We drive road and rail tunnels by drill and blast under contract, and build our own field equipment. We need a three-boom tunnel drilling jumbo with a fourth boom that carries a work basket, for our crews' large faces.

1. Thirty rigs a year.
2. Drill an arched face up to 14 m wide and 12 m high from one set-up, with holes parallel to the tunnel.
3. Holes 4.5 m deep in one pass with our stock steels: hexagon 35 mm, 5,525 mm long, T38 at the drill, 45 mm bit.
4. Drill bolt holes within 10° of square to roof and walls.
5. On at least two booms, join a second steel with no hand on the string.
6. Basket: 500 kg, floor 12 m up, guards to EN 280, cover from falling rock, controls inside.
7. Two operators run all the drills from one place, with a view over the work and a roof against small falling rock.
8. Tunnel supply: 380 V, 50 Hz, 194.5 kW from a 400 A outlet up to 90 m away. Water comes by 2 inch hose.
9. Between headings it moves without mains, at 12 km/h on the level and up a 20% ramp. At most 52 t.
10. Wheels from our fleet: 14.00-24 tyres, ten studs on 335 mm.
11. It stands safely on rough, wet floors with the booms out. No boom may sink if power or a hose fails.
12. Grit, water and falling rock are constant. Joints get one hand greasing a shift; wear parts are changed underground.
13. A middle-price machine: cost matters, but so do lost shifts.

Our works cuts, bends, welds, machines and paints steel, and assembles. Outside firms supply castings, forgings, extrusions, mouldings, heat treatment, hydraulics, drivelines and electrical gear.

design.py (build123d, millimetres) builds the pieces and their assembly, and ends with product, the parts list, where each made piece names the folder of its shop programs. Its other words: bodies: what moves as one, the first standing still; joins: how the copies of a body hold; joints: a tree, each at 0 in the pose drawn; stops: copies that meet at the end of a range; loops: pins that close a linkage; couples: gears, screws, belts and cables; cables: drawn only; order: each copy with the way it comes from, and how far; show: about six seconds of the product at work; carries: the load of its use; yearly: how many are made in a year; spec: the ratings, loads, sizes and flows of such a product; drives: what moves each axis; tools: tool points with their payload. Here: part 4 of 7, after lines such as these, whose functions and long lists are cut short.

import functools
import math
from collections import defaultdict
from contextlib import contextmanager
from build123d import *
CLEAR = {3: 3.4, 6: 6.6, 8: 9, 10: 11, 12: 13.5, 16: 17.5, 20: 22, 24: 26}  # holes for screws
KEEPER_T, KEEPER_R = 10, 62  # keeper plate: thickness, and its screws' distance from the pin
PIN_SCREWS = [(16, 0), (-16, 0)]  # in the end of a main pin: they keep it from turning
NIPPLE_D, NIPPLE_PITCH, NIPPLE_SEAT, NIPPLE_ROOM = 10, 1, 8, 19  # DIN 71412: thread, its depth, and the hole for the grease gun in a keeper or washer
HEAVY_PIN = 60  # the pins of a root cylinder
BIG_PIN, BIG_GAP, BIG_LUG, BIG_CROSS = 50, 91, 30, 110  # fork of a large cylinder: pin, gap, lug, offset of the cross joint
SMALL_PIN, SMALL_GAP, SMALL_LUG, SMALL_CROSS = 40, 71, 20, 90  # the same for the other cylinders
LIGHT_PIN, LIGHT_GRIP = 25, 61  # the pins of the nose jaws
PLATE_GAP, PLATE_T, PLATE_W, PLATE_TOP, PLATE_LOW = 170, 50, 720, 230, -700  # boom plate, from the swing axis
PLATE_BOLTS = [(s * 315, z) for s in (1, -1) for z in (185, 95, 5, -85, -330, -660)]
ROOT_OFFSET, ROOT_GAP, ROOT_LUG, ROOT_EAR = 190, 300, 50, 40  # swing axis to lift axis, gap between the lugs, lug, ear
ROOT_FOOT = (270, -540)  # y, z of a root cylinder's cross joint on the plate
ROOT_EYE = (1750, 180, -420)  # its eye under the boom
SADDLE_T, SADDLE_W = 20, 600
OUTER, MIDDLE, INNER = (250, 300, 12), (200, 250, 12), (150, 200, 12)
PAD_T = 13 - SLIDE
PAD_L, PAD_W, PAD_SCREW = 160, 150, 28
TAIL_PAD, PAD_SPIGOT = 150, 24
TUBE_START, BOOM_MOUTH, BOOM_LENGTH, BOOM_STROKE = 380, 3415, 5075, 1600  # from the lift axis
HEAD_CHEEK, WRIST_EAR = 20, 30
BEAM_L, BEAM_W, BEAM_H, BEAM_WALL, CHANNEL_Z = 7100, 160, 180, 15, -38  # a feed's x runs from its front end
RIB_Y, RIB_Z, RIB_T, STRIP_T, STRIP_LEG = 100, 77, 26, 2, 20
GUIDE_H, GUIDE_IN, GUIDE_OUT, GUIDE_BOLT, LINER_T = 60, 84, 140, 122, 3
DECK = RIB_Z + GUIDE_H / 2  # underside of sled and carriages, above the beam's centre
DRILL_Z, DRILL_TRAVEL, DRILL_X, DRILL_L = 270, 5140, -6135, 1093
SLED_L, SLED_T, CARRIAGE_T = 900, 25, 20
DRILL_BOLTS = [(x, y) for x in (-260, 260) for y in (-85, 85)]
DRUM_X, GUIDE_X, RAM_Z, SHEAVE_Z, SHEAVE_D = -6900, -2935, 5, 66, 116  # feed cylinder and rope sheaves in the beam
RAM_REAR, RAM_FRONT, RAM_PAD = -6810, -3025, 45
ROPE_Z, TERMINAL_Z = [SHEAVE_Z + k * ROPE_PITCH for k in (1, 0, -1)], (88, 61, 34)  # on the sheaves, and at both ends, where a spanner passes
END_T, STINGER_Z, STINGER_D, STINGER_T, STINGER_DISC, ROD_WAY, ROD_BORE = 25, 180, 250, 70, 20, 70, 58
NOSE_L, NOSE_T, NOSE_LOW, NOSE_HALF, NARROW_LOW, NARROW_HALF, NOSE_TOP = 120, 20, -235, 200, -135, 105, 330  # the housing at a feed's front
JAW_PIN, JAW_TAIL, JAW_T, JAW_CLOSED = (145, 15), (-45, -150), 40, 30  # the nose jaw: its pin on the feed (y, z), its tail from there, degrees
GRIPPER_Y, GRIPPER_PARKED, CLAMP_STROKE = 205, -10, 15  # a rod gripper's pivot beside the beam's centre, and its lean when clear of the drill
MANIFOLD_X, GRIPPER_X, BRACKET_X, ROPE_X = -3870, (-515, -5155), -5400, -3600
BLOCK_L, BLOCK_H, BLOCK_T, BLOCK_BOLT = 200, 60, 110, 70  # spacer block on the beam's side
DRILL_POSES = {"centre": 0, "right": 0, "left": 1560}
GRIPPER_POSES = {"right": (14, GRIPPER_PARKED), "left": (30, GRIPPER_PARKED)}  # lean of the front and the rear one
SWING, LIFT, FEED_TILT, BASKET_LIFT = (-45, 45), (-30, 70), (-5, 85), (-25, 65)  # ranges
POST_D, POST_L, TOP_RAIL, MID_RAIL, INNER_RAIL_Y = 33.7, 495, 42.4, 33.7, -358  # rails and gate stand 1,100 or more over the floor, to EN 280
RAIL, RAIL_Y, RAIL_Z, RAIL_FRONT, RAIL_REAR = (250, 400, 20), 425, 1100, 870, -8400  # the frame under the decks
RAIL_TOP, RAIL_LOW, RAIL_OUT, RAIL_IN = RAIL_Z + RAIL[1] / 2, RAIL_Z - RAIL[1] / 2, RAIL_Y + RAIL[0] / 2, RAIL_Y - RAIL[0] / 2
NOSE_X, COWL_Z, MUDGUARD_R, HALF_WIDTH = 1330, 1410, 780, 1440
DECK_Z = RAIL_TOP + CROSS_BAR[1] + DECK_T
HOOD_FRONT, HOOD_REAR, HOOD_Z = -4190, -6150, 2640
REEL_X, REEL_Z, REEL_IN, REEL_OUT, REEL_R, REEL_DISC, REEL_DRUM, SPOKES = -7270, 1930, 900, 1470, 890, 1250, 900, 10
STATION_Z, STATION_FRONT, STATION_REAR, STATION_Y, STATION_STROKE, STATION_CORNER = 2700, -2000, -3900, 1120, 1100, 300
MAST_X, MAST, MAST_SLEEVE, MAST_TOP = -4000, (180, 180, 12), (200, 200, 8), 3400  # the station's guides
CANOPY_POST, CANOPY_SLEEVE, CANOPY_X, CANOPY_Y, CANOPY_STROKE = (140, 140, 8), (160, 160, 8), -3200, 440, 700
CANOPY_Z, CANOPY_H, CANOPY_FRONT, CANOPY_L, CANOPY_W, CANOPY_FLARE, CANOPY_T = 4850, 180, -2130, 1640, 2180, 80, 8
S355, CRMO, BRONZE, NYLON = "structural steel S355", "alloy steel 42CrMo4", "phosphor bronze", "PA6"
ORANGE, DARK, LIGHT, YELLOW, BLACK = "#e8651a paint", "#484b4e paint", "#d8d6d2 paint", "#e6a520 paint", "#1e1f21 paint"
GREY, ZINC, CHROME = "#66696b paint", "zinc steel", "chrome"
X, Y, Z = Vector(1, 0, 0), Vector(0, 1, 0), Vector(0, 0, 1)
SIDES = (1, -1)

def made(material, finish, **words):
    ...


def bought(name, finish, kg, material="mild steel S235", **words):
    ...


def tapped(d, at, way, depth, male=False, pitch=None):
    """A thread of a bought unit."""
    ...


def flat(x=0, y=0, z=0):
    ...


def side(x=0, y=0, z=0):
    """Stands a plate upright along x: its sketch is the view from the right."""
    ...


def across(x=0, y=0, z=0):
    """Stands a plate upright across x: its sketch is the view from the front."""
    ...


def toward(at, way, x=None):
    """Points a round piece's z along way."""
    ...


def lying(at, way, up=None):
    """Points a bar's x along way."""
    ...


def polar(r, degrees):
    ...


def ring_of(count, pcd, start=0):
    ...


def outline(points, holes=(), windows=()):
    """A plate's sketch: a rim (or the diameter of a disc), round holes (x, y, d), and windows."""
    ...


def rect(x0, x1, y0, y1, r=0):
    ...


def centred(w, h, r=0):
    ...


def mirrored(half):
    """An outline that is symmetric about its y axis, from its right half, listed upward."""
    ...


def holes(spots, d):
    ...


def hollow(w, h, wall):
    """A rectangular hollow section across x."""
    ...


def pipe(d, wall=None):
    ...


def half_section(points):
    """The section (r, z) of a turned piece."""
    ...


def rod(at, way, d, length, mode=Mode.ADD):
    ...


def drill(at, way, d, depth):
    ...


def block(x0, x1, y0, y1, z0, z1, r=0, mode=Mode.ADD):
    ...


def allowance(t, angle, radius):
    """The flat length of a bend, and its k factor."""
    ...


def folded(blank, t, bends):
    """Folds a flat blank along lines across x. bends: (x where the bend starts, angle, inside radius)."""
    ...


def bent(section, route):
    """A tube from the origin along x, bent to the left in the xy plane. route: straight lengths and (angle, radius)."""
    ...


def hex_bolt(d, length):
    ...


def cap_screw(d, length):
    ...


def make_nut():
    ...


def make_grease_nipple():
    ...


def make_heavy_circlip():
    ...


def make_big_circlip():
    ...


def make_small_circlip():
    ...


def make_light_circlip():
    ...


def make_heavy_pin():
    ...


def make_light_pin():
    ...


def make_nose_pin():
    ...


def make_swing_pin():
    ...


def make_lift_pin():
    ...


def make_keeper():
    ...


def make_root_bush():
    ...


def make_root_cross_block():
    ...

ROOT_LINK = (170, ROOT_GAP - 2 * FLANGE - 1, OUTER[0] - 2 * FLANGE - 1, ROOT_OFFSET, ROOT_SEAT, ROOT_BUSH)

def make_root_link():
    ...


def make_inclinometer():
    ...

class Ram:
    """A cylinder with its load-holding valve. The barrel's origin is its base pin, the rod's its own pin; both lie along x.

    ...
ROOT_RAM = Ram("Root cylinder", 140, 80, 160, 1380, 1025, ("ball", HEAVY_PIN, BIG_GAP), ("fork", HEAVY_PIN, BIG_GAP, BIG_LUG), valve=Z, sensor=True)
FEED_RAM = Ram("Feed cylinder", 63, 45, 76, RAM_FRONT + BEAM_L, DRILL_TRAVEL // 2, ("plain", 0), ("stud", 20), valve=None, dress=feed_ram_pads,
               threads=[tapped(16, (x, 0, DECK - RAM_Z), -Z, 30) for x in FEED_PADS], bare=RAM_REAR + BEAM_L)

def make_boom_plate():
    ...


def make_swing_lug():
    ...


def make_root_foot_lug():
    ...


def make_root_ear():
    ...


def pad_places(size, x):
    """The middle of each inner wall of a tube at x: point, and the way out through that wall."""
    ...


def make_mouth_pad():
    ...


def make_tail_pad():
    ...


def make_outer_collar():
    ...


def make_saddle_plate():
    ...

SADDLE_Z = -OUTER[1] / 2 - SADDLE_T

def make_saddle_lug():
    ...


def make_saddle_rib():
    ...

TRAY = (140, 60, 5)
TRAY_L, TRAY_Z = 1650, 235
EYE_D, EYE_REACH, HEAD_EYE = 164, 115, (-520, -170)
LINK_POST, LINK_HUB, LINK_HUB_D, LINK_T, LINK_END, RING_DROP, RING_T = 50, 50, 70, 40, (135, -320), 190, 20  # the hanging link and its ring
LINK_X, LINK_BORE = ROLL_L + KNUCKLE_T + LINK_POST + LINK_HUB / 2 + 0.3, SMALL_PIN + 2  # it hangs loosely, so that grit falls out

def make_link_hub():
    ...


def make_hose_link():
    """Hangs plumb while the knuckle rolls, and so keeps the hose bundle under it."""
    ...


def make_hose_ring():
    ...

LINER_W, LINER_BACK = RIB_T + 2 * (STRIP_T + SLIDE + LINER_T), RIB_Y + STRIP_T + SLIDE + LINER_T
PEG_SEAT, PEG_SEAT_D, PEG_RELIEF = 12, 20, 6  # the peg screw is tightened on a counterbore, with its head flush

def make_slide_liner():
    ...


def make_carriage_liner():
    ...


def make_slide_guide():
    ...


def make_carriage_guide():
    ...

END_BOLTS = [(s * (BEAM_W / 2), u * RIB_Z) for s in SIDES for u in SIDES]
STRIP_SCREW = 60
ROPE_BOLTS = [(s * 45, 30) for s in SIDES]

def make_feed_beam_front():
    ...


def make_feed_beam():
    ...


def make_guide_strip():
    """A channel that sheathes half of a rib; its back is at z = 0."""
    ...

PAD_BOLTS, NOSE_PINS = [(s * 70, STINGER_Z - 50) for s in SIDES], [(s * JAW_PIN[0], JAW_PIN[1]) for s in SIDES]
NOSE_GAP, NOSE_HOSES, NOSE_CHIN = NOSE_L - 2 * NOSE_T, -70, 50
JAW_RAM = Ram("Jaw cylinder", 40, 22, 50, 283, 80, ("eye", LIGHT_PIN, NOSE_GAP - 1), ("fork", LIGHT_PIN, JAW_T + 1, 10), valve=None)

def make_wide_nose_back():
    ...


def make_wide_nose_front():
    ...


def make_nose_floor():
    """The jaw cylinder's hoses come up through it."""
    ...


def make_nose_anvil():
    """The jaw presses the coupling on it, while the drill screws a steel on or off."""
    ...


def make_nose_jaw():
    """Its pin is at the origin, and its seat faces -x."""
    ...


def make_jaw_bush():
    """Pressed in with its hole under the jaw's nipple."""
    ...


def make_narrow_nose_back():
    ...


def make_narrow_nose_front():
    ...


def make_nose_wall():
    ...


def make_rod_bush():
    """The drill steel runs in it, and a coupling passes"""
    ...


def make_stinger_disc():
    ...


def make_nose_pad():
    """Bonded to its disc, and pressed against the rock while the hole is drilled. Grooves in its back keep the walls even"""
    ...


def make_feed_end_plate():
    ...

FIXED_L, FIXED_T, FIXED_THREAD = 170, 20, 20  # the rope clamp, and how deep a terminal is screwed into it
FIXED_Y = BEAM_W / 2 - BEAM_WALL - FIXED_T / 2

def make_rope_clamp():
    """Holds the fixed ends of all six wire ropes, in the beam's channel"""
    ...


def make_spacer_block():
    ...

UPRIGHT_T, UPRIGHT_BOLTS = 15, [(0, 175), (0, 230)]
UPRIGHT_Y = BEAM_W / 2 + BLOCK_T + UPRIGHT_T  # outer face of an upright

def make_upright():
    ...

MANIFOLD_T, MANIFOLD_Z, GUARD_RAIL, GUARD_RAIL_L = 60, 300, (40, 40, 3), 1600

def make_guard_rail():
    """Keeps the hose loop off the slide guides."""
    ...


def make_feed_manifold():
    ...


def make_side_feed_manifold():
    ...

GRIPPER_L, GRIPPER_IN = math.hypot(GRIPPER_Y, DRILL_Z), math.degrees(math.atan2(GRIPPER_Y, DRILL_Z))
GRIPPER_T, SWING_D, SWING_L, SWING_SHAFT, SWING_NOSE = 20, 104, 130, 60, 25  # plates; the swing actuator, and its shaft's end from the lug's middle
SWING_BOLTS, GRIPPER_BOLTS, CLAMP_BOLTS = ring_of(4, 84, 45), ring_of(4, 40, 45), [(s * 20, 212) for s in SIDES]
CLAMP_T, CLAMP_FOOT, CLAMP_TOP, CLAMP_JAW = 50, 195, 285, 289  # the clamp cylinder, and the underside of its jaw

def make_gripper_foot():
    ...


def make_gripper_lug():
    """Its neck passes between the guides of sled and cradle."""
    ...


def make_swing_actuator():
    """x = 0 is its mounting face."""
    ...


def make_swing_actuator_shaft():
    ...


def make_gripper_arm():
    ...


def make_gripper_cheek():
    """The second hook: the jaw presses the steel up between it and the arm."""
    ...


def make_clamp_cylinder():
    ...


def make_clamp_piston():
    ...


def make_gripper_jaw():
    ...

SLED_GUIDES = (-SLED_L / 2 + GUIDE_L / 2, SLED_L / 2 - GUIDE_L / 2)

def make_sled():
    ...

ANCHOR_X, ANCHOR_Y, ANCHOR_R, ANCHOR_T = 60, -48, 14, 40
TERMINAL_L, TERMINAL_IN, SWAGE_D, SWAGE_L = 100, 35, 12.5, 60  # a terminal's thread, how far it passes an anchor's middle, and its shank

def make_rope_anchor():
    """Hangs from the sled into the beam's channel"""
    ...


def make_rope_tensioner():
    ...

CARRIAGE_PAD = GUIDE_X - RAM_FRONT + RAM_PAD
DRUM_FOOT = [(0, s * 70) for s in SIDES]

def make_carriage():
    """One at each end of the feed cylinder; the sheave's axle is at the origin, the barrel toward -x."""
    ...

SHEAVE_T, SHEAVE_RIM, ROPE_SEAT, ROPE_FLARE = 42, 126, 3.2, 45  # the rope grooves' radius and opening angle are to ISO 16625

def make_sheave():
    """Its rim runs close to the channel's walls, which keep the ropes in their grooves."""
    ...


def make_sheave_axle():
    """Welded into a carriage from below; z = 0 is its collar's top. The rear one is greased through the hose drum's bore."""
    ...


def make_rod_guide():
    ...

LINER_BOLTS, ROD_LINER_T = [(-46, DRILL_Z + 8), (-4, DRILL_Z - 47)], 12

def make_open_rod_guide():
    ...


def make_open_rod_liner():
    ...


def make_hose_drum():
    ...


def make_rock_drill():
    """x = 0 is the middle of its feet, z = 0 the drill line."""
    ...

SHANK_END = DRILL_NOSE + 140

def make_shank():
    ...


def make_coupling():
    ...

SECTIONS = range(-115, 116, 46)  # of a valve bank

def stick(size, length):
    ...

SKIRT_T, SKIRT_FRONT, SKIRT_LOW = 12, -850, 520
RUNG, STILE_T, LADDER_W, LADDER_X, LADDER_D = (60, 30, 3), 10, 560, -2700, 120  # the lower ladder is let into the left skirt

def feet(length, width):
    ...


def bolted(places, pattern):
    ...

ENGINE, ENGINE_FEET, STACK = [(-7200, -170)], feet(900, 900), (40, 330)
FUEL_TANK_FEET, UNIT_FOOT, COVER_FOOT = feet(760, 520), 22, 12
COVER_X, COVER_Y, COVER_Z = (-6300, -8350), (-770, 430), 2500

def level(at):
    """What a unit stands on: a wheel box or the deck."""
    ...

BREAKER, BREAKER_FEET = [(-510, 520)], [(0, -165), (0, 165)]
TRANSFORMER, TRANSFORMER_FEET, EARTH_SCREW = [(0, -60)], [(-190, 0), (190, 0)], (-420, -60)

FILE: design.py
@bought("main circuit breaker, 400 A, with earth-leakage trip", "#2a2b2d plastic", 9, "PA6")
def make_main_breaker():
    with BuildPart() as p:
        extrude(outline(centred(140, 355, 8), holes(BREAKER_FEET, CLEAR[6])), 6)
        block(-70, 70, -145, 145, 6, 125, 5)
        block(-15, 15, 0, 30, 125, 165, 5)
    return p.part


@bought("transformer with rectifier and fuses, 7.5 kVA, 380 V to 24 V", "#55595c paint", 75)
def make_transformer():
    with BuildPart() as p:
        extrude(outline(centred(430, 200, 10), holes(TRANSFORMER_FEET, CLEAR[10])), 20)
        block(-160, 160, -45, 45, 20, 290)
        for x in (-105, 0, 105):
            block(x - 48, x + 48, -85, 85, 70, 240, 25)
    return p.part


# ---------------------------------------------------------------- hoods

HOOD_T, HOOD_SIDE_Z, HOOD_R, HOOD_LIP = 5, 2470, 105, 25  # the sides roll in at the top


def louvres(x0, x1, z0, z1, count):
    step = (z1 - z0) / count
    return [rect(x0, x1, z0 + k * step, z0 + k * step + 30, 14) for k in range(count)]


@made(S355, "#2b2d2f paint")
def make_hood_wall():
    edge = HALF_WIDTH + SKIRT_T - HOOD_T
    with BuildPart() as p:
        extrude(outline(mirrored([(edge, DECK_Z + COVER_FOOT), (edge - HOOD_R, HOOD_SIDE_Z, HOOD_R), (edge - HOOD_R - HOOD_LIP, HOOD_SIDE_Z + HOOD_R),
                (edge - HOOD_R - HOOD_LIP, HOOD_Z)]), windows=[*[rect(s * 700 - 150, s * 700 + 170, 1465, 1670, 30) for s in SIDES],
                rect(-1250, -1050, 2010, 2240, 30), rect(-260, 0, 1640, 1880, 50)]), HOOD_T / 2, both=True)
    return p.part


@made(S355, DARK)
def make_hood_foot():
    with BuildPart() as p:
        extrude(outline(centred(90, 2000), [(0, s * 900, CLEAR[12]) for s in SIDES]), COVER_FOOT / 2, both=True)
    return p.part


def hood_side(s):
    """The blank's x runs upward and over the shoulder, and its y along the rig."""
    low, top, front, rear = DECK_Z + 2, HOOD_SIDE_Z + allowance(HOOD_T, 90, HOOD_R)[0] + HOOD_LIP, HOOD_FRONT + 40, HOOD_REAR - 40
    arch = [(-5180, low), (-5070, 1520, -70), (-4350, 1470, -120), (-4090, low)]
    edge = [(rear, low), *arch, (-3640, low), (-3450, 2100, -660), (front, HOOD_SIDE_Z - 5), (front, top), (rear, top)]
    return folded(outline([(z, -s * x, *r) for x, z, *r in edge[::s]]), HOOD_T, [(HOOD_SIDE_Z, 90, HOOD_R)])


@made(S355, ORANGE)
def make_left_hood_side():
    return hood_side(1)


@made(S355, ORANGE)
def make_right_hood_side():
    return hood_side(-1)


@made(S355, GREY)
def make_hood_roof():
    with BuildPart() as p:
        extrude(outline(rect(HOOD_REAR - 60, HOOD_FRONT + 30, 0, HALF_WIDTH)), 4, both=True)
    return p.part


# The engine's cover stands behind the hood
@made(S355, DARK)
def make_engine_cover_side():
    with BuildPart() as p:
        extrude(outline(rect(COVER_X[1], COVER_X[0], DECK_Z + COVER_FOOT, COVER_Z), windows=louvres(-7700, -6700, 1900, 2380, 6)), HOOD_T / 2,
                both=True)
    return p.part


@made(S355, DARK)
def make_engine_cover_foot():
    with BuildPart() as p:
        extrude(outline(centred(1200, 90), [(s * 500, 0, CLEAR[12]) for s in SIDES]), COVER_FOOT / 2, both=True)
    return p.part


@made(S355, DARK)
def make_engine_cover_top():
    with BuildPart() as p:
        extrude(outline(rect(COVER_X[1] - 20, COVER_X[0], COVER_Y[0] - 15, COVER_Y[1] + 15), holes(bolted(ENGINE, [STACK]), 150)), HOOD_T / 2,
                both=True)
    return p.part


@made(S355, DARK)
def make_engine_grille():
    with BuildPart() as p:
        extrude(outline(rect(*COVER_Y, DECK_Z + COVER_FOOT, COVER_Z), windows=louvres(COVER_Y[0] + 120, COVER_Y[1] - 120, 1560, 2400, 12)),
                HOOD_T / 2, both=True)
    return p.part


# ---------------------------------------------------------------- cable reel

REEL_UNIT = "cable reel hub with hydraulic motor, 1 kNm, and slip rings, 4 x 400 A"
REEL_STAND, REEL_FIXING, REEL_BOLTS, REEL_T = 790, ring_of(4, 300, 45), ring_of(6, 520), 15


@made(S355, DARK)
def make_reel_stand():
    rise = REEL_Z - DECK_Z
    with BuildPart() as p:
        extrude(outline([(-330, -rise), (330, -rise), (0, 0, 190)], [(0, 0, 202), *holes(REEL_FIXING, CLEAR[20])]), 15, both=True)
    return p.part


@bought(REEL_UNIT, DARK, 75, "cast iron", threads=[tapped(20, (x, y, 30), Z, 25) for x, y in REEL_FIXING])
def make_reel_drive():
    """z = 0 is the back of the stand; the reel lies toward +z."""
    with BuildPart() as p:
        extrude(Pos(0, 0, 30) * outline(360, [(0, 0, 190), *holes(REEL_FIXING, 20)]), 25)
        rod((0, 0, -260), Z, 200, 340)
        drill((0, 0, -150), Z, 110.2, 230)
        drill((0, 0, -150), Z, 150.2, 40.2)
    return p.part


REEL_FACE = REEL_IN - REEL_STAND + 15


@bought(REEL_UNIT, DARK, 62)
def make_reel_hub():
    with BuildPart() as p:
        rod((0, 0, -149.9), Z, 150, 40)
        rod((0, 0, -149.9), Z, 110, 149.9 + REEL_FACE - 20)
        extrude(Pos(0, 0, REEL_FACE - 20) * outline(580, holes(REEL_BOLTS, CLEAR[12])), 20)
    return p.part


@made(S355, YELLOW)
def make_reel_inner_disc():
    with BuildPart() as p:
        extrude(outline(REEL_DISC, [(0, 0, 90), *holes(REEL_BOLTS, 12)]), REEL_T / 2, both=True)
    return p.part


@made(S355, YELLOW)
def make_reel_outer_disc():
    with BuildPart() as p:
        extrude(outline(REEL_DISC, [(0, 0, 90)]), 3, both=True)
    return p.part


DRUM_W = REEL_OUT - REEL_IN - REEL_T - 6


@made(S355, YELLOW)
def make_reel_drum():
    """One half of the drum."""
    radius = REEL_DRUM / 2 - 5
    return folded(outline(rect(0, allowance(5, 180, radius)[0], 0, DRUM_W)), 5, [(0, 180, radius)])


SPOKE, SPOKE_FROM = (30, 30, 3), 420


@made(S355, YELLOW)
def make_reel_spoke():
    return stick(SPOKE, REEL_R - SPOKE[0] / 2 - SPOKE_FROM - 0.13)


@made(S355, "#d98a2b paint")
def make_reel_ring():
    """One half of a rim."""
    return bent(hollow(*SPOKE), [(180, REEL_R)])


@bought("trailing cable, 3 x 185 + 3 x 35 mm2, 100 m, wound", "#e2b324 plastic", 850, "rubber CR")
def make_trailing_cable():
    with BuildPart() as p:
        turns = [point for k in range(9) for point in ((690, 4 + k * 60), (720, 22 + k * 60), (720, 46 + k * 60))]
        revolve(half_section([(REEL_DRUM / 2, 4), *turns, (690, 544), (REEL_DRUM / 2, 544)]), Axis.Z)
    return p.part


@made(S355, ORANGE)
def make_cable_guide():
    return bent(pipe(MID_RAIL, 2.6), [830, (90, 70), 160, (90, 70), 830])


# ---------------------------------------------------------------- ladders

@made(S355, GREY)
def make_ladder_rung():
    return stick(RUNG, LADDER_W)


@made(S355, GREY)
def make_lower_stile():
    """x runs outward from the skirt's face; the top leans in over the deck."""
    with BuildPart() as p:
        extrude(outline([(-LADDER_D, 380), (0, 380), (-300, DECK_Z - 40, 300), (-320, DECK_Z + 260), (-320, DECK_Z + 160), (-180, DECK_Z + 110),
                (-LADDER_D, DECK_Z + 15)]), STILE_T / 2, both=True)
    return p.part


@made(S355, GREY)
def make_upper_stile():
    with BuildPart() as p:
        extrude(outline(rect(-40, 40, DECK_Z, 2560)), STILE_T / 2, both=True)
    return p.part


GRAB_R, GRAB_L = 60, 800


def grab_rail(length):
    return bent(pipe(26.9, 2.6), [55, (90, GRAB_R), length - 2 * GRAB_R, (90, GRAB_R), 55])


@made(S355, ORANGE)
def make_grab_rail():
    return grab_rail(GRAB_L)


@made(S355, ORANGE)
def make_short_grab_rail():
    return grab_rail(280)


# ---------------------------------------------------------------- operator's station; z from its floor

STATION_RAM = Ram("Station cylinder", 63, 45, 76, MAST_TOP - 25 - RAIL_LOW - 60 - STATION_STROKE, STATION_STROKE, ("stud", 24), ("stud", 20),
        valve=None)
CANOPY_RAM = Ram("Canopy cylinder", 40, 25, 50, CANOPY_Z - STATION_Z - CANOPY_STROKE, CANOPY_STROKE, ("stud", 12), ("stud", 12), valve=None)
FLOOR_T, WALL_T, JOIST, FLOOR_JOINT, WALL_H, CONSOLE_H = 12, 5, (100, 100, 6), -2950, 1180, 1240
SEATS, SEAT_FEET = [(-2720, s * 470) for s in SIDES], feet(300, 300)
DESKS, DESK_FEET, DESK_Z, DESK_D = [(STATION_FRONT - 200, s * 470) for s in SIDES], [(0, -280), (0, 280)], 950, 330
FRONT_Y, CONSOLE_STEP, CONSOLE_BACK = STATION_Y - STATION_CORNER, 880, 70  # below the step the front is set back


@made(S355, DARK)
def make_station_front_floor():
    side_x = STATION_FRONT - STATION_CORNER
    with BuildPart() as p:
        extrude(outline([(FLOOR_JOINT, -STATION_Y), (side_x, -STATION_Y), (STATION_FRONT, -FRONT_Y), (STATION_FRONT, FRONT_Y), (side_x, STATION_Y),
                (FLOOR_JOINT, STATION_Y)], [*holes(bolted(SEATS, SEAT_FEET), 10), (STATION_FRONT - 150, 0, 120)]), FLOOR_T / 2, both=True)
    return p.part


@made(S355, DARK)
def make_station_rear_floor():
    with BuildPart() as p:
        extrude(outline(rect(STATION_REAR, FLOOR_JOINT, -STATION_Y, STATION_Y), [(CANOPY_X, s * CANOPY_Y, 12) for s in SIDES]), FLOOR_T / 2,
                both=True)
    return p.part


@made(S355, DARK)
def make_station_joist():
    return stick(JOIST, STATION_FRONT - STATION_REAR - 50)


@made(S355, LIGHT)
def make_console_front():
    with BuildPart() as p:
        extrude(outline(rect(15 - FRONT_Y, FRONT_Y - 15, CONSOLE_STEP, CONSOLE_H)), WALL_T / 2, both=True)
    return p.part


@made(S355, LIGHT)
def make_console_corner():
    with BuildPart() as p:
        extrude(outline(rect(0, 400, CONSOLE_STEP, CONSOLE_H)), WALL_T / 2, both=True)
    return p.part


@made(S355, LIGHT)
def make_console_kick_plate():
    with BuildPart() as p:
        extrude(outline(rect(44 - FRONT_Y, FRONT_Y - 44, 0, CONSOLE_STEP - WALL_T)), WALL_T / 2, both=True)
    return p.part


@made(S355, LIGHT)
def make_console_kick_corner():
    with BuildPart() as p:
        extrude(outline(rect(0, 450, 0, CONSOLE_STEP - WALL_T)), WALL_T / 2, both=True)
    return p.part


@made(S355, LIGHT)
def make_console_soffit():
    """The ledge between the set-back front and the band over it; its x runs across, and its y forward from the floor's edge."""
    inner, edge = FRONT_Y - 50, STATION_Y - 15
    with BuildPart() as p:
        extrude(outline([(inner, -100), (edge, -100 - edge + inner), (edge, -STATION_CORNER - 5), (FRONT_Y - 10, -10), (10 - FRONT_Y, -10),
                (-edge, -STATION_CORNER - 5), (-edge, -100 - edge + inner), (-inner, -100)]), WALL_T / 2, both=True)
    return p.part


@made(S355, LIGHT)
def make_console_desk():
    with BuildPart() as p:
        extrude(outline(rect(-DESK_D, 0, 20 - FRONT_Y, FRONT_Y - 20),
                [*[(x - STATION_FRONT + 15, y, 8) for x, y in bolted(DESKS, DESK_FEET)], (-250, 0, 8)]), 4, both=True)
    return p.part


SIDE_WALL = (STATION_FRONT - STATION_CORNER - 10, -3150)


@made(S355, GREY)
def make_station_side():
    with BuildPart() as p:
        extrude(outline([(SIDE_WALL[1], 0), (SIDE_WALL[0], 0), (SIDE_WALL[0], WALL_H), (SIDE_WALL[1] + 50, WALL_H - 50, 50)]), WALL_T / 2, both=True)
    return p.part


@made(S355, DARK)
def make_station_back():
    with BuildPart() as p:
        extrude(outline(rect(15 - STATION_Y, STATION_Y - 15, 0, 1050)), 4, both=True)
    return p.part


SLEEVE_LOW = -FLOOR_T - JOIST[1]


@made(S355, DARK)
def make_mast_sleeve():
    return stick(MAST_SLEEVE, MAST_TOP - STATION_Z - SLEEVE_LOW)


@made(S355, DARK)
def make_station_crosshead():
    with BuildPart() as p:
        extrude(outline(centred(150, 2 * RAIL_Y - MAST_SLEEVE[0]), [(0, 0, CLEAR[20])]), 12.5, both=True)
    return p.part


@made(S355, GREY)
def make_canopy_sleeve():
    return stick(CANOPY_SLEEVE, CANOPY_RAM.closed - 60)


@made(S355, GREY)
def make_canopy_post():
    return stick(CANOPY_POST, CANOPY_RAM.closed - 60)


CANOPY_LAMPS, DOME = (-950, -520, 520, 950), (-3500, -400)


@bought("dome camera, 24 V, IP67, on a stem with an M8 stud", "#2a2b2d paint", 1.8, "aluminium A380", threads=[tapped(8, (0, 0, 0), Z, 8, male=True)])
def make_dome_camera():
    with BuildPart() as p:
        rod((0, 0, 0), -Z, 80, 12)
        rod((0, 0, 0), -Z, 36, 100)
        rod((0, 0, -85), -Z, 90, 30)
        with Locations((0, 0, -155)):
            Sphere(65)
        rod((0, 0, 0), Z, 8, 8)
    return p.part


@made(S355, DARK)
def make_canopy_ceiling():
    """One half; its post stands at the origin."""
    with BuildPart() as p:
        extrude(outline(rect(CANOPY_FRONT - CANOPY_L - CANOPY_X, CANOPY_FRONT - CANOPY_X, -CANOPY_Y, CANOPY_W / 2 - CANOPY_Y),
                [(0, 0, CLEAR[12]), (DOME[0] - CANOPY_X, -DOME[1] - CANOPY_Y, 8)]), CANOPY_T / 2, both=True)
    return p.part


@made(S355, DARK)
def make_canopy_fascia():
    with BuildPart() as p:
        extrude(outline(mirrored([(CANOPY_W / 2 - 10, 0), (CANOPY_W / 2 - 10 + CANOPY_FLARE, CANOPY_H)]),
                [(y, CANOPY_H / 2, 8) for y in CANOPY_LAMPS]), CANOPY_T / 2, both=True)
    return p.part


@made(S355, DARK)
def make_canopy_side():
    with BuildPart() as p:
        extrude(outline(rect(-CANOPY_L, 0, 4, math.hypot(CANOPY_H, CANOPY_FLARE) - 4)), 2.5, both=True)
    return p.part


@made(S355, DARK)
def make_canopy_top():
    with BuildPart() as p:
        extrude(outline(rect(CANOPY_FRONT - CANOPY_L - CANOPY_X - 20, CANOPY_FRONT - CANOPY_X + 50, -CANOPY_Y,
                CANOPY_W / 2 + CANOPY_FLARE - CANOPY_Y), [(0, 0, 60)]), CANOPY_T / 2, both=True)
    return p.part


# Seats and desks behind the console
@bought("suspension seat", "#26272a plastic", 32, "PP")
def make_seat():
    with BuildPart() as p:
        extrude(outline(centred(350, 350, 20), holes(SEAT_FEET, CLEAR[10])), 20)
        block(-90, 90, -90, 90, 20, 480, 30)
        block(-200, 200, -230, 230, 480, 580, 60)
        extrude(side() * outline([(-170, 590, 40), (-250, 1130, 40)]), 220, both=True)
    return p.part


# The two desks are the ends of the CAN bus, and carry its only two terminators
@bought("control desk with display and two joysticks, CANopen with 120 ohm terminator, 24 V", "#d9d5c9 paint", 18, "ABS")
def make_control_desk():
    with BuildPart() as p:
        extrude(outline(centred(240, 620, 20), holes(DESK_FEET, CLEAR[8])), UNIT_FOOT)
        block(-115, 115, -250, 250, 20, 110, 15)
        extrude(side() * outline([(50, 110), (100, 110), (150, 360), (110, 368)]), 190, both=True)
        for s in SIDES:
            rod((-50, s * 215, 110), Z, 16, 110)
            rod((-50, s * 215, 210), Z, 40, 90)
    return p.part


# ================================================================ assembly

PLACES, BODIES = defaultdict(list), defaultdict(list)
JOINS, JOINTS, LOOPS, COUPLES, STOPS, DRIVES, CABLES, TOOLS = ([] for _ in range(8))
ORDER = [[]]


def numbers(v):
    return list(v)


class Link:
    """Points and ways that are given to it are in its own frame."""

    def __init__(self, body, frame):
        self.body, self.frame = body, frame

    def at(self, place):
        """The same link, with its frame moved."""
        return Link(self.body, self.frame * place)

    def point(self, p):
        return (self.frame * Pos(*p)).position

    def way(self, v):
        return self.point(v) - self.frame.position

    def local(self, p):
        return (self.frame.inverse() * Pos(*p)).position

    def joint(self, kind, name, at, axis, value, limits, move, words):
        entry = {"name": name, "type": kind, "on": self.body, "moves": name, "at": numbers(self.point(at)),
                "axis": list(self.way(axis)), **words}
        if limits:
            entry["range"] = [round(v - value, 2) for v in limits]
        JOINTS.append(entry)
        return Link(name, self.frame * Pos(*at) * move)

    def hinge(self, name, at, axis, angle=0, limits=None, **words):
        """A new link on a hinge, turned by angle; limits count from its straight position."""
        return self.joint("hinge", name, at, axis, angle, limits, Location((0, 0, 0), axis, angle), words)

    def slide(self, name, at, axis, out, stroke, **words):
        return self.joint("slide", name, at, axis, out, (0, stroke), Pos(*(axis * out)), words)

    def place(self, make, place):
        """Adds a copy without a step of its own."""
        PLACES[make.title].append(self.frame * place)
        name = f"{make.title}-{len(PLACES[make.title])}"
        BODIES[self.body].append(name)
        return name

    def step(self, names, way, travel):
        """way is where the copies come from, or a list of moves from their place outward."""
        entry = {"put": names}
        if isinstance(way, list):
            entry["path"] = [numbers(self.way(move)) for move in way]
        elif way is not None:
            entry.update({"from": [round(c, 6) for c in self.way(way.normalized())], "travel": travel})
        ORDER[-1].append(entry)

    def put(self, make, place, way=None, travel=300, **joins):
        """Adds a copy that comes from way, and joins it (weld=, press=, clamp=) to the copies named."""
        name = self.place(make, place)
        self.step([name], way, travel)
        for kind, others in joins.items():
            JOINS.extend([name, other, kind] for other in ([others] if isinstance(others, str) else others))
        return name

    def screw(self, make, spots, way, *then):
        """Screws whose heads bear at spots, and face way. then: the further moves that free them from a corner."""
        names = [self.place(make, toward(at, way)) for at in spots]
        travel = round(-make().bounding_box().min.Z) + 5
        self.step(names, [way * travel, *then] if then else way, travel)
        return names

    @contextmanager
    def aside(self, name, way=None, travel=500):
        """What is put inside is built aside, and then comes from way."""
        ORDER.append([])
        yield
        steps = ORDER.pop()
        ORDER[-1].append({"group": name, "steps": steps})
        self.step(["@" + name], way, travel)

    def clevis_pin(self, make, centre, way):
        """A headed pin through a fork about centre, put in from way, and its circlip."""
        d, grip = make().d, make().grip
        head = Vector(centre) + way * (grip / 2)
        pin = self.put(make, toward(head, way), way, grip + 20)
        self.circlip(d, head - way * (grip + 0.35), -way, pin)

    def circlip(self, d, at, way, pin):
        make = {HEAVY_PIN: make_heavy_circlip, BIG_PIN: make_big_circlip, SMALL_PIN: make_small_circlip, LIGHT_PIN: make_light_circlip}[d]
        self.put(make, toward(at, way), way, 20, snap=pin)

    def nipples(self, make, place):
        """A grease nipple in each way of the piece that lies at place."""
        for at, way, d, _ in make().ways:
            if d == NIPPLE_D:
                self.at(place).screw(make_grease_nipple, [at], -way)

    def main_pin(self, make, centre, way, screws, sensor=False):
        """A plain pin with its keeper on the side way; the keeper's screws lie along screws."""
        grip = make().grip
        face = Vector(centre) + way * (grip / 2)
        self.put(make, toward(face, way, screws), way, grip + 10)
        self.nipples(make, toward(face, way, screws))
        self.put(make_keeper, toward(face + way * (KEEPER_T / 2), way, screws), way, 40)
        spots = [*PIN_SCREWS, *ring_of(2, 2 * KEEPER_R)]
        self.screw(hex_bolt(12, 30), [face + way * KEEPER_T + screws * x + way.cross(screws) * y for x, y in spots], way)
        if sensor:
            face = face - way * grip
            self.put(make_inclinometer, toward(face, -way, screws), -way, 40)
            self.screw(hex_bolt(12, 30), [face - way * KEEPER_T + screws * (s * KEEPER_R) for s in SIDES], -way)

    def fork(self, make, centre, way, gap, reach, parent, come=None):
        """Two lugs about centre on a pin along way, gap apart; they stand out along reach from parent."""
        t = make().bounding_box().size.Z
        return [self.put(make, toward(Vector(centre) + way * (s * (gap + t) / 2), way, reach), come or reach, 100, weld=parent) for s in SIDES]


def drive(link, by, peak, speed, **words):
    """peak is at the relief pressure, rated a tenth below; the load-holding valves are the brakes."""
    DRIVES.append({"joint": link.body, "by": list(by), "rated": round(0.9 * peak), "peak": round(peak), "speed": speed, "brake": True, **words})


def straight_ram(ram, fixed, base, way, moving, length, come, travel, up=None):
    """A cylinder that lies along a slide: the barrel's base at base on fixed, the rod on moving, length further along way."""
    place = fixed.frame * lying(base, way, up)
    names = [fixed.place(ram.barrel, lying(base, way, up)), moving.place(ram.rod, moving.frame.inverse() * place * Pos(length, 0))]
    fixed.step(names, come, travel)
    return names


def end_stops(link, names):
    """A slide ends where its cylinder's piston meets the barrel's ends."""
    limits = next(joint["range"] for joint in JOINTS if joint["name"] == link.body)
    STOPS.extend({"joint": link.body, "at": v, "between": list(names)} for v in limits)


def swinging_ram(name, ram, base, foot, tip, eye):
    """The links of a cylinder in the xz plane of base, from foot to eye on tip. Gives barrel and rod."""
    run = base.local(tip.point(eye)) - Vector(foot)
    barrel = base.hinge(name + " barrel", foot, -Y, math.degrees(math.atan2(run.Z, run.X)))
    piston = barrel.slide(name + " rod", (ram.closed, 0, 0), X, run.length - ram.closed, ram.stroke)
    LOOPS.append({"between": [piston.body, tip.body], "at": numbers(tip.point(eye)), "axis": list(base.way(Y))})
    return barrel, piston


HOSE_D, THIN_D, WIRE_D = 32, 14, 8
CORE = [(0, 0), *ring_of(6, 2 * HOSE_D + 4)]  # percussion, return, rotation both ways, feed both ways, and flushing water
PAIRS = [*[[polar(r, 60 * k + turn) for r, turn in ((50, 30), (58, 0))] for k in range(6)],  # telescope, two wrist cylinders, roll, tilt, extension
         *[[polar(64, 120 * k + turn) for turn in (44, 104)] for k in range(3)]]  # two root cylinders, rod grippers
WIRES = [*ring_of(6, 124, 16), polar(66, 30)]


def cable(d, stations, finish="black rubber"):
    """stations: (link, point), or (link, point, way) where the way matters."""
    points = [link.point(p) for link, p, *_ in stations]
    ways = [link.way(way[0]) if way else (b - p).normalized() + (p - a).normalized() if a != p != b else b - a
            for (link, _, *way), a, p, b in zip(stations, points[:1] + points, points, points[1:] + points[-1:])]
    CABLES.append({"d": d, "finish": finish, "through": [[s[0].body, [round(c, 1) for c in p], [round(c, 4) for c in w.normalized()]] for s, p,
            w in zip(stations, points, ways)]})

class Loom:
    """A bundle of hoses that run side by side through stations, as for cable(). ports: where the first six pairs join it from."""

    def __init__(self, *stations, ports=None):
        self.ports = ports
        cable(0, stations)
        self.stations, lateral = [], stations[-1][0].way(Y)
        for (link, p, *_), (_, _, way) in reversed(list(zip(stations, CABLES.pop()["through"]))):
            way = Vector(way)
            lateral = lateral - way * lateral.dot(way)
            lateral = (lateral if lateral.length > 0.1 else way.cross(Z)).normalized()
            self.stations.insert(0, (Link(link.body, Plane(link.point(p), way, way.cross(lateral)).location), X))

    def run(self, d, spot, until=None, branch=(), finish="black rubber", start=()):
        """One hose at spot in the bundle's section. With a start of its own it joins at the second station; it leaves after so many."""
        cable(d, [*start, *[(link, (0, *spot), way) for link, way in self.stations[bool(start):until]], *branch], finish)

    def pair(self, k, until, *branch, apart=Y):
        """The two hoses of a cylinder or motor."""
        for spot, s in zip(PAIRS[k], SIDES):
            start = self.ports(SECTIONS[k], s * 20) if self.ports and k < len(SECTIONS) else ()
            self.run(THIN_D, spot, until, [(link, Vector(p) + apart * (s * 12), *way) for link, p, *way in branch], start=start)

    def wire(self, k, until, *branch):
        self.run(WIRE_D, WIRES[k], until, branch)


def twin(*stations, d=THIN_D):
    """Two hoses side by side."""
    loom = Loom(*stations)
    for s in SIDES:
        loom.run(d, (s * (d / 2 + 1), 0))


class CrossRam:
    """A cylinder with a cross joint on a plate at its rod's end, and a spherical bearing at its barrel's."""

    def __init__(self, name, ram, plate, foot, offset, boom, eye):
        self.ram, self.plate, self.foot, self.offset, self.boom, self.eye = ram, plate, foot, offset, boom, eye
        run = plate.local(boom.point(eye)) - Vector(foot)
        level = math.hypot(run.X, run.Y) - offset
        self.block = plate.hinge(name + " block", foot, Z, math.degrees(math.atan2(run.Y, run.X)))
        self.rod = self.block.hinge(name + " rod", (offset, 0, 0), -Y, math.degrees(math.atan2(run.Z, level)))
        self.barrel = self.rod.slide(name + " barrel", (ram.closed, 0, 0), X, math.hypot(level, run.Z) - ram.closed, ram.stroke)
        LOOPS.append({"between": [self.barrel.body, boom.body], "at": numbers(boom.point(eye)), "axis": numbers(boom.way(Y)), "type": "ball"})

    def hang(self, block_piece, pin, outward):
        """Puts the cylinder in its fork on the boom, and the cross block in the fork of its rod."""
        turned = Rot(0, 180, 0)
        self.names = [self.barrel.place(self.ram.barrel, turned), self.rod.place(self.ram.rod, turned)]
        back = self.boom.local(self.rod.point((0, 0, 0))) - Vector(self.eye)
        self.boom.step([*self.names, self.boom.place(self.ram.ball, flat(*self.eye))], Vector(back.X, 0, back.Z), 1000)
        self.boom.clevis_pin(pin, self.eye, outward)
        end_stops(self.barrel, self.names)
        self.block.put(block_piece, flat(), self.block.local(self.rod.point(-X)) - X * self.offset, 200)
        self.block.nipples(block_piece, flat())
        self.rod.clevis_pin(pin, (0, 0, 0), Y * math.copysign(1, self.rod.way(Y).dot(self.boom.way(outward))))

    def close(self, pin, way):
        """Pins the cross block between its lugs on the plate."""
        self.plate.clevis_pin(pin, self.foot, way)


def cross_link_bushes(link, make, sizes, bush_piece, name):
    """A cross link with its four bushes; it enters the fork that lies toward its +x."""
    _, height, width, offset = sizes[:4]
    with link.aside(name, -X, 400):
        body = link.put(make, flat())
        for centre, way, span in ((Vector(), Z, height), (X * offset, Y, width)):
            for s in SIDES:
                link.put(bush_piece, toward(centre + way * (s * span / 2), way * s), way * s, 80, press=body)


class Root:
    """Boom plate, cross link, the two root cylinders, and the rear end of a boom's outer tube."""

    def __init__(self, name, mount, swing, lift, limits, hand):
        """hand: the side on which the hoses run."""
        self.name, self.mount, self.hand = name, mount, hand
        self.link = mount.hinge(name + " swing", (0, 0, 0), Z, swing, SWING)
        self.boom = self.link.hinge(name + " lift", (ROOT_OFFSET, 0, 0), -Y, lift, limits)
        x, y, z = ROOT_EYE
        self.rams = {s: CrossRam(f"{name} root cylinder {hand}", ROOT_RAM, mount, (0, s * ROOT_FOOT[0], ROOT_FOOT[1]), BIG_CROSS, self.boom,
                (x, s * y, z))
                     for s, hand in zip(SIDES, "AB")}

    def weld_tube(self, make, start, mouth):
        boom = self.boom
        tube = boom.put(make, flat(start))
        for s in SIDES:
            boom.put(make_root_ear, side(0, s * (OUTER[0] + ROOT_EAR) / 2), Y * s, weld=tube)
        boom.put(make_outer_collar, across(mouth - 20), X, weld=tube)
        saddle = boom.put(make_saddle_plate, flat(z=SADDLE_Z + SADDLE_T / 2), -Z, weld=tube)
        for s in SIDES:
            for x in (1150, 1550, 1950):
                boom.put(make_saddle_rib, toward((x, s * OUTER[0] / 2, -OUTER[1] / 2), X * s, Y * s), Y * s + Z, weld=[tube, saddle])
            for u in SIDES:
                x, y, z = self.rams[s].eye
                boom.put(make_saddle_lug, toward((x, y + u * (BIG_GAP + BIG_LUG) / 2, z), -Y, -Z), -Z, weld=saddle)
        return tube, saddle

    def finish(self):
        """Hangs cylinders, link and plate on the finished boom."""
        mount, boom = self.mount, self.boom
        for s, ram in self.rams.items():
            ram.hang(make_root_cross_block, make_heavy_pin, Y * s)
        cross_link_bushes(self.link, make_root_link, ROOT_LINK, make_root_bush, self.name + " root link")
        boom.main_pin(make_lift_pin, (0, 0, 0), Y * -self.hand, X, sensor=True)
        with mount.aside(self.name + " plate", -X, 400):
            plate = mount.put(make_boom_plate, across(-PLATE_GAP - PLATE_T / 2))
            mount.fork(make_swing_lug, (0, 0, 0), Z, ROOT_GAP, X, plate)
            for ram in self.rams.values():
                mount.fork(make_root_foot_lug, ram.foot, Z, BIG_GAP, X, plate)
        mount.main_pin(make_swing_pin, (0, 0, 0), Z, X)
        for ram in self.rams.values():
            ram.close(make_heavy_pin, -Z)
        # The two cylinders work as a differential: together they lift, against each other they swing.
        drive(self.link, self.rams[1].names, (ROOT_RAM.push() + ROOT_RAM.pull()) * ROOT_FOOT[0] / 1000 * 0.8, 6, **{"with": boom.body})
        drive(boom, self.rams[-1].names, 2 * ROOT_RAM.push() * -ROOT_FOOT[1] / 1000 * 0.95, 6, **{"with": self.link.body})

    def loom(self, supply, onward, ports=None):
        """The hose bundle from the valves past the root, with its branches to the root's cylinders and sensors."""
        mount, boom, s = self.mount, self.boom, self.hand
        loom = Loom(*supply, (mount, (-200, s * 450, -150)), (boom, (350, s * 400, -60)), (boom, (1300, s * 310, 20)), *onward, ports=ports)
        loom.root = len(supply)
        for side_of_boom, ram in self.rams.items():
            y = side_of_boom * ROOT_EYE[1]
            branch = [(boom, (2150, s * 300, -40)), (boom, (2480, y / 2 + s * 130, -335)), (boom, (2200, y, -540)), (ram.barrel, (-20, 0, -115), -X),
                    (ram.barrel, (-260, 0, -102), -X)]
            loom.pair(6 + (side_of_boom == s), loom.root + 3, *branch)
            if side_of_boom == s:
                loom.wire(0, loom.root + 3, *branch)
        loom.wire(1, loom.root + 1, (boom, (-30, s * 350, -40)), (boom, (0, s * (OUTER[0] / 2 + ROOT_EAR + 32), 0), Y * -s))
        return loom

    def bolt_on(self):
        for s in SIDES:
            self.mount.screw(hex_bolt(20, 80), [(-PLATE_GAP, y, z) for y, z in PLATE_BOLTS if y * s > 0], X, Y * (s * 300))


def tail_pads(link, size, x, tube):
    for at, way in pad_places(size, x + TAIL_PAD / 2 + 15):
        link.put(make_tail_pad, toward(at + way * size[2], way), way, 40, press=tube)


def mouth_pads(link, size, mouth, sleeve=0):
    for at, way in pad_places(size, mouth - PAD_L / 2 - 20):
        link.put(make_mouth_pad, toward(at - way * (PAD_T / 2), way, X), [X * (PAD_L + 60), way.cross(X) * 400])
        link.screw(hex_bolt(12, 30 if sleeve else 20), [at + way * (size[2] + sleeve) + way.cross(X) * (s * PAD_SCREW) for s in SIDES], way,
                   *[Y * 400] * (way.Z > 0))


def guides(link, make, lining, bolt, x, z):
    """A pair of lined slide guides on the ribs at height z, screwed from the beam's side into the plate beyond them."""
    up = Z * math.copysign(1, z)
    reach = make().bounding_box().max.X - 40
    for s in SIDES:
        link.put(make, flat(x, 0, z) * Rot(0, 0, 90 - s * 90), -up, 100)
        link.screw(bolt, [Vector(x + a * reach, s * GUIDE_BOLT, z) - up * (GUIDE_H / 2) for a in SIDES], -up)
        link.put(lining, toward((x, s * LINER_BACK, z), Y * -s), X * math.copysign(1, x), 2 * reach + 90)
        link.screw(cap_screw(12, 25), [(x, s * (GUIDE_OUT - PEG_SEAT), z)], Y * s)


def strip_screws(feed, x):
    for s in SIDES:
        feed.screw(cap_screw(6, 16), [(x, s * (RIB_Y + STRIP_T), z) for z in (RIB_Z, -RIB_Z)], Y * s)


def fit_gripper(name, mount, lean, after):
    """mount's y points away from the beam. Gives mount and arm."""
    arm = mount.hinge(name, (0, GRIPPER_Y, 0), X, lean, (GRIPPER_PARKED, GRIPPER_IN), **after)
    x, face = SWING_NOSE + GRIPPER_T + CLAMP_T / 2, -GRIPPER_T / 2
    jaw = arm.slide(name + " jaw", (x, 0, 0), Z, 0, CLAMP_STROKE)
    with mount.aside(name + " bracket", Y):
        foot = mount.put(make_gripper_foot, side(0, (BEAM_W + GRIPPER_T) / 2))
        mount.put(make_gripper_lug, across(0, GRIPPER_Y), Y, weld=foot)
    mount.screw(hex_bolt(12, 35), [(a * BLOCK_BOLT, BEAM_W / 2 + GRIPPER_T, 0) for a in SIDES], Y)
    actuator = [mount.place(make_swing_actuator, flat(face, GRIPPER_Y)), arm.place(make_swing_actuator_shaft, flat(face))]
    mount.step(actuator, [X * -50, Y * 200], None)
    mount.screw(cap_screw(8, 35), [(-face, GRIPPER_Y + y, z) for y, z in SWING_BOLTS], X)
    arm.put(make_gripper_arm, across(SWING_NOSE + GRIPPER_T / 2), X, 50)
    arm.screw(cap_screw(8, 35), [(SWING_NOSE + GRIPPER_T, y, z) for y, z in GRIPPER_BOLTS], X)
    clamp = [arm.place(make_clamp_cylinder, flat(x)), jaw.place(make_clamp_piston, flat())]
    arm.step(clamp, X, 50)
    jaw.put(make_gripper_jaw, flat(z=CLAMP_JAW + 10), Z, 50)
    arm.put(make_gripper_cheek, across(x + CLAMP_T / 2 + 5), X, 50)
    arm.screw(hex_bolt(10, 80), [(x + CLAMP_T / 2 + 10, y, z) for y, z in CLAMP_BOLTS], X)
    end_stops(jaw, clamp)
    drive(arm, actuator, 190, 45)
    drive(jaw, clamp, 11000, 30)
    return mount, arm


def rope_end(link, name, face, way, depth):
    """A rope's terminal comes from way, and goes in so deep; its nut lies on face."""
    with link.aside(name, way, depth + 5):
        link.put(make_rope_tensioner, toward(face - way * depth, way))
        link.put(make_nut, toward(face, way), -way, depth + 15)


def build_feed(name, feed, hand, centre):
    """The beam with everything that rides on it, short of its nose. hand: 1 if the boom lies to the feed's left."""
    out = DRILL_POSES[name]
    parked = {} if centre else {"after": {name + " front gripper": GRIPPER_PARKED - GRIPPER_POSES[name][0]}}
    sled = feed.slide(name + " drill travel", (DRILL_X, 0, 0), X, out, DRILL_TRAVEL, **parked)
    pusher = feed.slide(name + " feed cylinder", (0, 0, 0), X, out / 2, FEED_RAM.stroke)
    steel = sled.hinge(name + " rotation", (0, 0, DRILL_Z), X)
    feed.put(make_feed_beam_front, flat(), X, weld=feed.put(make_feed_beam, flat()))
    for y, z in END_BOLTS:
        s = math.copysign(1, y)
        for end, way in ((0, -X), (-BEAM_L, X)):
            feed.put(make_guide_strip, lying((end, s * (RIB_Y + STRIP_T), z), way, Y * -s), Y * s, 60)
    with feed.aside(name + " rope clamp", Z, 100):
        feed.put(make_rope_clamp, side(ROPE_X, FIXED_Y))
        for way in (X, -X):
            for k, z in enumerate(TERMINAL_Z, 1):
                face = way * (FIXED_L / 2) + Vector(ROPE_X, FIXED_Y, z)
                rope_end(feed, f"{name} fixed rope end {way.X * k:+.0f}", face, way, FIXED_THREAD)
    feed.screw(cap_screw(12, 30), [(ROPE_X + x, BEAM_W / 2, z) for x, z in ROPE_BOLTS], Y)
    ram = straight_ram(FEED_RAM, pusher, (RAM_FRONT, 0, RAM_Z), -X, feed, FEED_RAM.closed + out / 2, Z, 300)

    def carriage(label, x, way):
        link = pusher.at(lying((x, 0, 0), way))
        with link.aside(f"{name} {label} carriage", X, 3300 if way.X > 0 else 600 + out / 2):
            deck = link.put(make_carriage, flat(z=DECK + CARRIAGE_T / 2))
            if way.X > 0 and centre:
                link.put(make_rod_bush, across(65, 0, DRILL_Z), X, 50, press=link.put(make_rod_guide, across(55), Z, weld=deck))
            elif way.X > 0:
                guide = link.at(flat(55) * Rot(0, 0, 90 + hand * 90))
                guide.put(make_open_rod_guide, across(), Z, weld=deck)
                guide.put(make_open_rod_liner, across(10 + ROD_LINER_T / 2), X, 50)
                guide.screw(cap_screw(8, 35), [(10 + ROD_LINER_T, y, z) for y, z in LINER_BOLTS], X)
            axle = link.put(make_sheave_axle, flat(z=DECK), -Z, 50, weld=deck)
            link.nipples(make_sheave_axle, flat(z=DECK))
            link.put(make_sheave, flat(z=SHEAVE_Z), -Z, 60)
            link.circlip(BIG_PIN, (0, 0, SHEAVE_Z - SHEAVE_T / 2 - 0.35), -Z, axle)
            guides(link, make_carriage_guide, make_carriage_liner, hex_bolt(12, 80), 0, RIB_Z)
        link.screw(hex_bolt(16, 40), [(-CARRIAGE_PAD + s * 20, 0, DECK + CARRIAGE_T) for s in SIDES], Z)
        return link, deck

    _, front_deck = carriage("front", GUIDE_X, X)
    with sled.aside(name + " sled", -X, 1600 + out):
        deck = sled.put(make_sled, flat(z=DECK + SLED_T / 2))
        for way in (X, -X):
            sled.put(make_rope_anchor, across(way.X * ANCHOR_X), -Z, weld=deck)
            for k, z in enumerate(TERMINAL_Z, 1):
                eye = way * ANCHOR_X + Vector(0, ANCHOR_Y, z)
                rope_end(sled, f"{name} rope tensioner {way.X * k:+.0f}", eye + way * (ANCHOR_T / 2), way, ANCHOR_T / 2 + TERMINAL_IN)
                sled.put(make_nut, toward(eye - way * (ANCHOR_T / 2), -way), [way * -30, Z * -100])
        for x in SLED_GUIDES:
            guides(sled, make_slide_guide, make_slide_liner, hex_bolt(16, 80), x, RIB_Z)
    rear, rear_deck = carriage("rear", DRUM_X, -X)
    rear.put(make_hose_drum, flat(z=DECK + CARRIAGE_T), Z)
    rear.screw(cap_screw(12, 30), [(x, y, DECK + CARRIAGE_T + 12) for x, y in DRUM_FOOT], Z)
    strip_screws(feed, STRIP_SCREW - BEAM_L)
    feed.put(make_feed_end_plate, across(-BEAM_L - END_T / 2), -X)
    feed.screw(hex_bolt(12, 50), [(-BEAM_L - END_T, y, z) for y, z in END_BOLTS], -X)
    feed.screw(hex_bolt(20, 55), [(-BEAM_L - END_T, 0, RAM_Z)], -X)
    drill_unit = [sled.place(make_rock_drill, flat(z=DRILL_Z)), steel.place(make_shank, flat())]
    sled.step(drill_unit, Z, 400)
    sled.screw(cap_screw(20, 50), [(x, y, DECK + SLED_T + 30) for x, y in DRILL_BOLTS], Z)
    steel.put(make_coupling, flat(SHANK_END), X, 200)

    mount = feed.at(flat(MANIFOLD_X) * Rot(0, 0, 90 - hand * 90))
    with mount.aside(name + " manifold bracket", Y):
        spacer = mount.put(make_spacer_block, flat(0, (BEAM_W + BLOCK_T) / 2))
        upright = mount.put(make_upright, side(0, UPRIGHT_Y - UPRIGHT_T / 2), Y, weld=spacer)
        mount.put(make_guard_rail, lying((0, UPRIGHT_Y + GUARD_RAIL[0] / 2, 60), X * hand), Y, weld=upright)
    mount.screw(hex_bolt(12, 140), [(a * BLOCK_BOLT, UPRIGHT_Y, 0) for a in SIDES], Y)
    mount.put(make_feed_manifold if centre else make_side_feed_manifold, flat(0, UPRIGHT_Y), Y)
    mount.screw(cap_screw(12, 75), [(dx, UPRIGHT_Y + 60, z) for dx, z in UPRIGHT_BOLTS], Y)
    drill_back = {"after": {sled.body: -out}} if out else {}
    grippers = [fit_gripper(f"{name} {label} gripper", feed.at(flat(x) * Rot(0, 0, 90 + hand * 90)), lean, after)
                for label, x, lean, after in zip(("front", "rear"), GRIPPER_X, GRIPPER_POSES.get(name, ()), ({}, drill_back))]

    # The wire ropes over the two sheaves give the drill twice the cylinder's stroke.
    COUPLES.append({"follows": pusher.body, "drive": sled.body, "ratio": 0.5, "cable": True})
    end_stops(pusher, ram)
    STOPS.extend({"joint": sled.body, "at": v - out, "between": [deck, end]} for v, end in ((0, rear_deck), (DRILL_TRAVEL, front_deck)))
    drive(sled, ram[::-1], 23000, 600)  # at the pressure to which the manifold's reducing valve holds the feed
    drive(steel, drill_unit, 762, 1800, brake=False)
    return sled, pusher, grippers


def fit_jaw(name, feed):
    """A side feed's nose jaw, with its cylinder across the housing."""
    nose, (y, z) = feed.at(flat(NOSE_L / 2) * Rot(0, 0, 90)), JAW_PIN
    jaw, tail = nose.hinge(name + " nose jaw", (y, 0, z), -Y, 0, (0, JAW_CLOSED)), (JAW_TAIL[0], 0, JAW_TAIL[1])
    barrel, piston = swinging_ram(name + " jaw cylinder", JAW_RAM, nose, (-y, 0, z), jaw, tail)
    with nose.aside(name + " jaw", X, 500):
        jaw.put(make_jaw_bush, side(0, (1 - NOSE_GAP) / 2), Y, 100, press=jaw.put(make_nose_jaw, side()))
        jaw.nipples(make_nose_jaw, side())
        ram = [barrel.place(JAW_RAM.barrel, flat()), piston.place(JAW_RAM.rod, flat())]
        barrel.step(ram, -X, 100)
        jaw.clevis_pin(make_light_pin, tail, -Y)
    for x, z in NOSE_PINS:
        nose.clevis_pin(make_nose_pin, (x, 0, z), -Y)
    end_stops(piston, ram)
    drive(jaw, ram, JAW_RAM.push() * 0.12, 30)
    return barrel


def fit_nose(name, feed, centre):
    """Once the feed lies in its cradle: the strips' front screws, and the nose."""
    strip_screws(feed, -STRIP_SCREW)
    with feed.aside(name + " nose", X, 300):
        back = feed.put(make_narrow_nose_back if centre else make_wide_nose_back, across(NOSE_T / 2))
        if centre:
            ties = [feed.put(make_nose_wall, side(0, s * (NARROW_HALF + 5)), Y * s, weld=back) for s in SIDES]
        else:
            anvil = flat(NOSE_L / 2, 0, DRILL_Z) * Rot(JAW_CLOSED, 0, 0) * Pos(0, -ROD_BORE / 2 - 15)
            ties = [feed.put(make, place, X, weld=back) for make, place in ((make_nose_floor, flat(NOSE_L / 2, 0, NOSE_LOW + 6)), (make_nose_anvil, anvil))]
        feed.put(make_narrow_nose_front if centre else make_wide_nose_front, across(NOSE_L - NOSE_T / 2), X, weld=ties)
        feed.put(make_rod_bush, toward((0, 0, DRILL_Z), -X), -X, 50, press=back)
    room = {s: Z * (s * 500) if centre else Y * (s * 300) for s in SIDES}  # the bolts come in through the housing's open sides
    for s in SIDES:
        feed.screw(hex_bolt(12, 50), [(NOSE_T, y, z) for y, z in END_BOLTS if (z if centre else y) * s > 0], X, room[s])
    with feed.aside(name + " nose pad", X, 100):
        disc = feed.put(make_stinger_disc, across(NOSE_L + STINGER_DISC / 2, 0, STINGER_Z))
        pad = feed.put(make_nose_pad, across(NOSE_L + STINGER_DISC, 0, STINGER_Z), X, glue=disc)
    for s, (y, z) in zip(SIDES, PAD_BOLTS):
        feed.screw(hex_bolt(12, 35), [(NOSE_L - NOSE_T, y, z)], -X, room[1 if centre else s])
    TOOLS.append({"on": pad, "at": numbers(feed.point((NOSE_L + STINGER_DISC + STINGER_T, 0, DRILL_Z))), "payload_kg": 50})  # a drill steel with its bit
    return None if centre else fit_jaw(name, feed)


def hang_link(name, knuckle, post):
    """The link hangs plumb on the knuckle's post, and the ring is bolted to its end."""
    down = knuckle.local(knuckle.frame.position - Z)
    link = knuckle.hinge(name + " hose link", (LINK_X, 0, 0), X, math.degrees(math.atan2(down.Y, -down.Z)), slack=True)
    with link.aside(name + " hose link", X, 100):
        link.put(make_hose_link, side(), -Z, weld=link.put(make_link_hub, across(-LINK_HUB / 2)))
    knuckle.circlip(SMALL_PIN, (LINK_X + LINK_HUB / 2 + 0.35, 0, 0), X, post)
    ring = link.at(flat(LINK_END[0], 0, LINK_END[1]))
    ring.put(make_hose_ring, side(0, (LINK_T + RING_T) / 2), Y, 100)
    ring.screw(hex_bolt(20, 55), [(0, LINK_T / 2 + RING_T, 0)], Y)
    return ring


def main_loom(outer, head, wrist, knuckle, ring, feed, s, feed_out):
    """The bundle's way over the tray, through the two eyes and up to the feed's manifold."""
    z, tray_end = TRAY_Z + TRAY[1] / 2 + 74, BOOM_MOUTH - 600 + TRAY_L
    loop, port = 1150 + feed_out * 0.38, Vector(MANIFOLD_X + 70, s * (UPRIGHT_Y + 55), MANIFOLD_Z)
    return [(outer, (2150, s * 235, 170)), (outer, (BOOM_MOUTH - 640, 0, z), X), (outer, (tray_end - 200, 0, z), X),
            (outer, (tray_end + 170, s * 210, 270)),
            (head, (-1580, s * 300, -170)), (head, (-1080, s * 270, -370)), (head,
                    (HEAD_EYE[0], s * (MIDDLE[0] / 2 + HEAD_CHEEK + EYE_REACH), HEAD_EYE[1]), X),
            (wrist, (-200, s * 250, -460)), (wrist, (420, s * 280, -720)), (ring, (-270, s * 270, -320)),
            (ring, (0, (LINK_T + RING_T) / 2, -RING_DROP), Vector(0.35, -s, 0)), (knuckle, (loop + 50, s * -210, -440)), (knuckle, (loop + 200, s * -215, -50)), (knuckle, (loop - 40, s * -240, 440)),
            (feed, port + X * 250, -X), (feed, port, -X)]
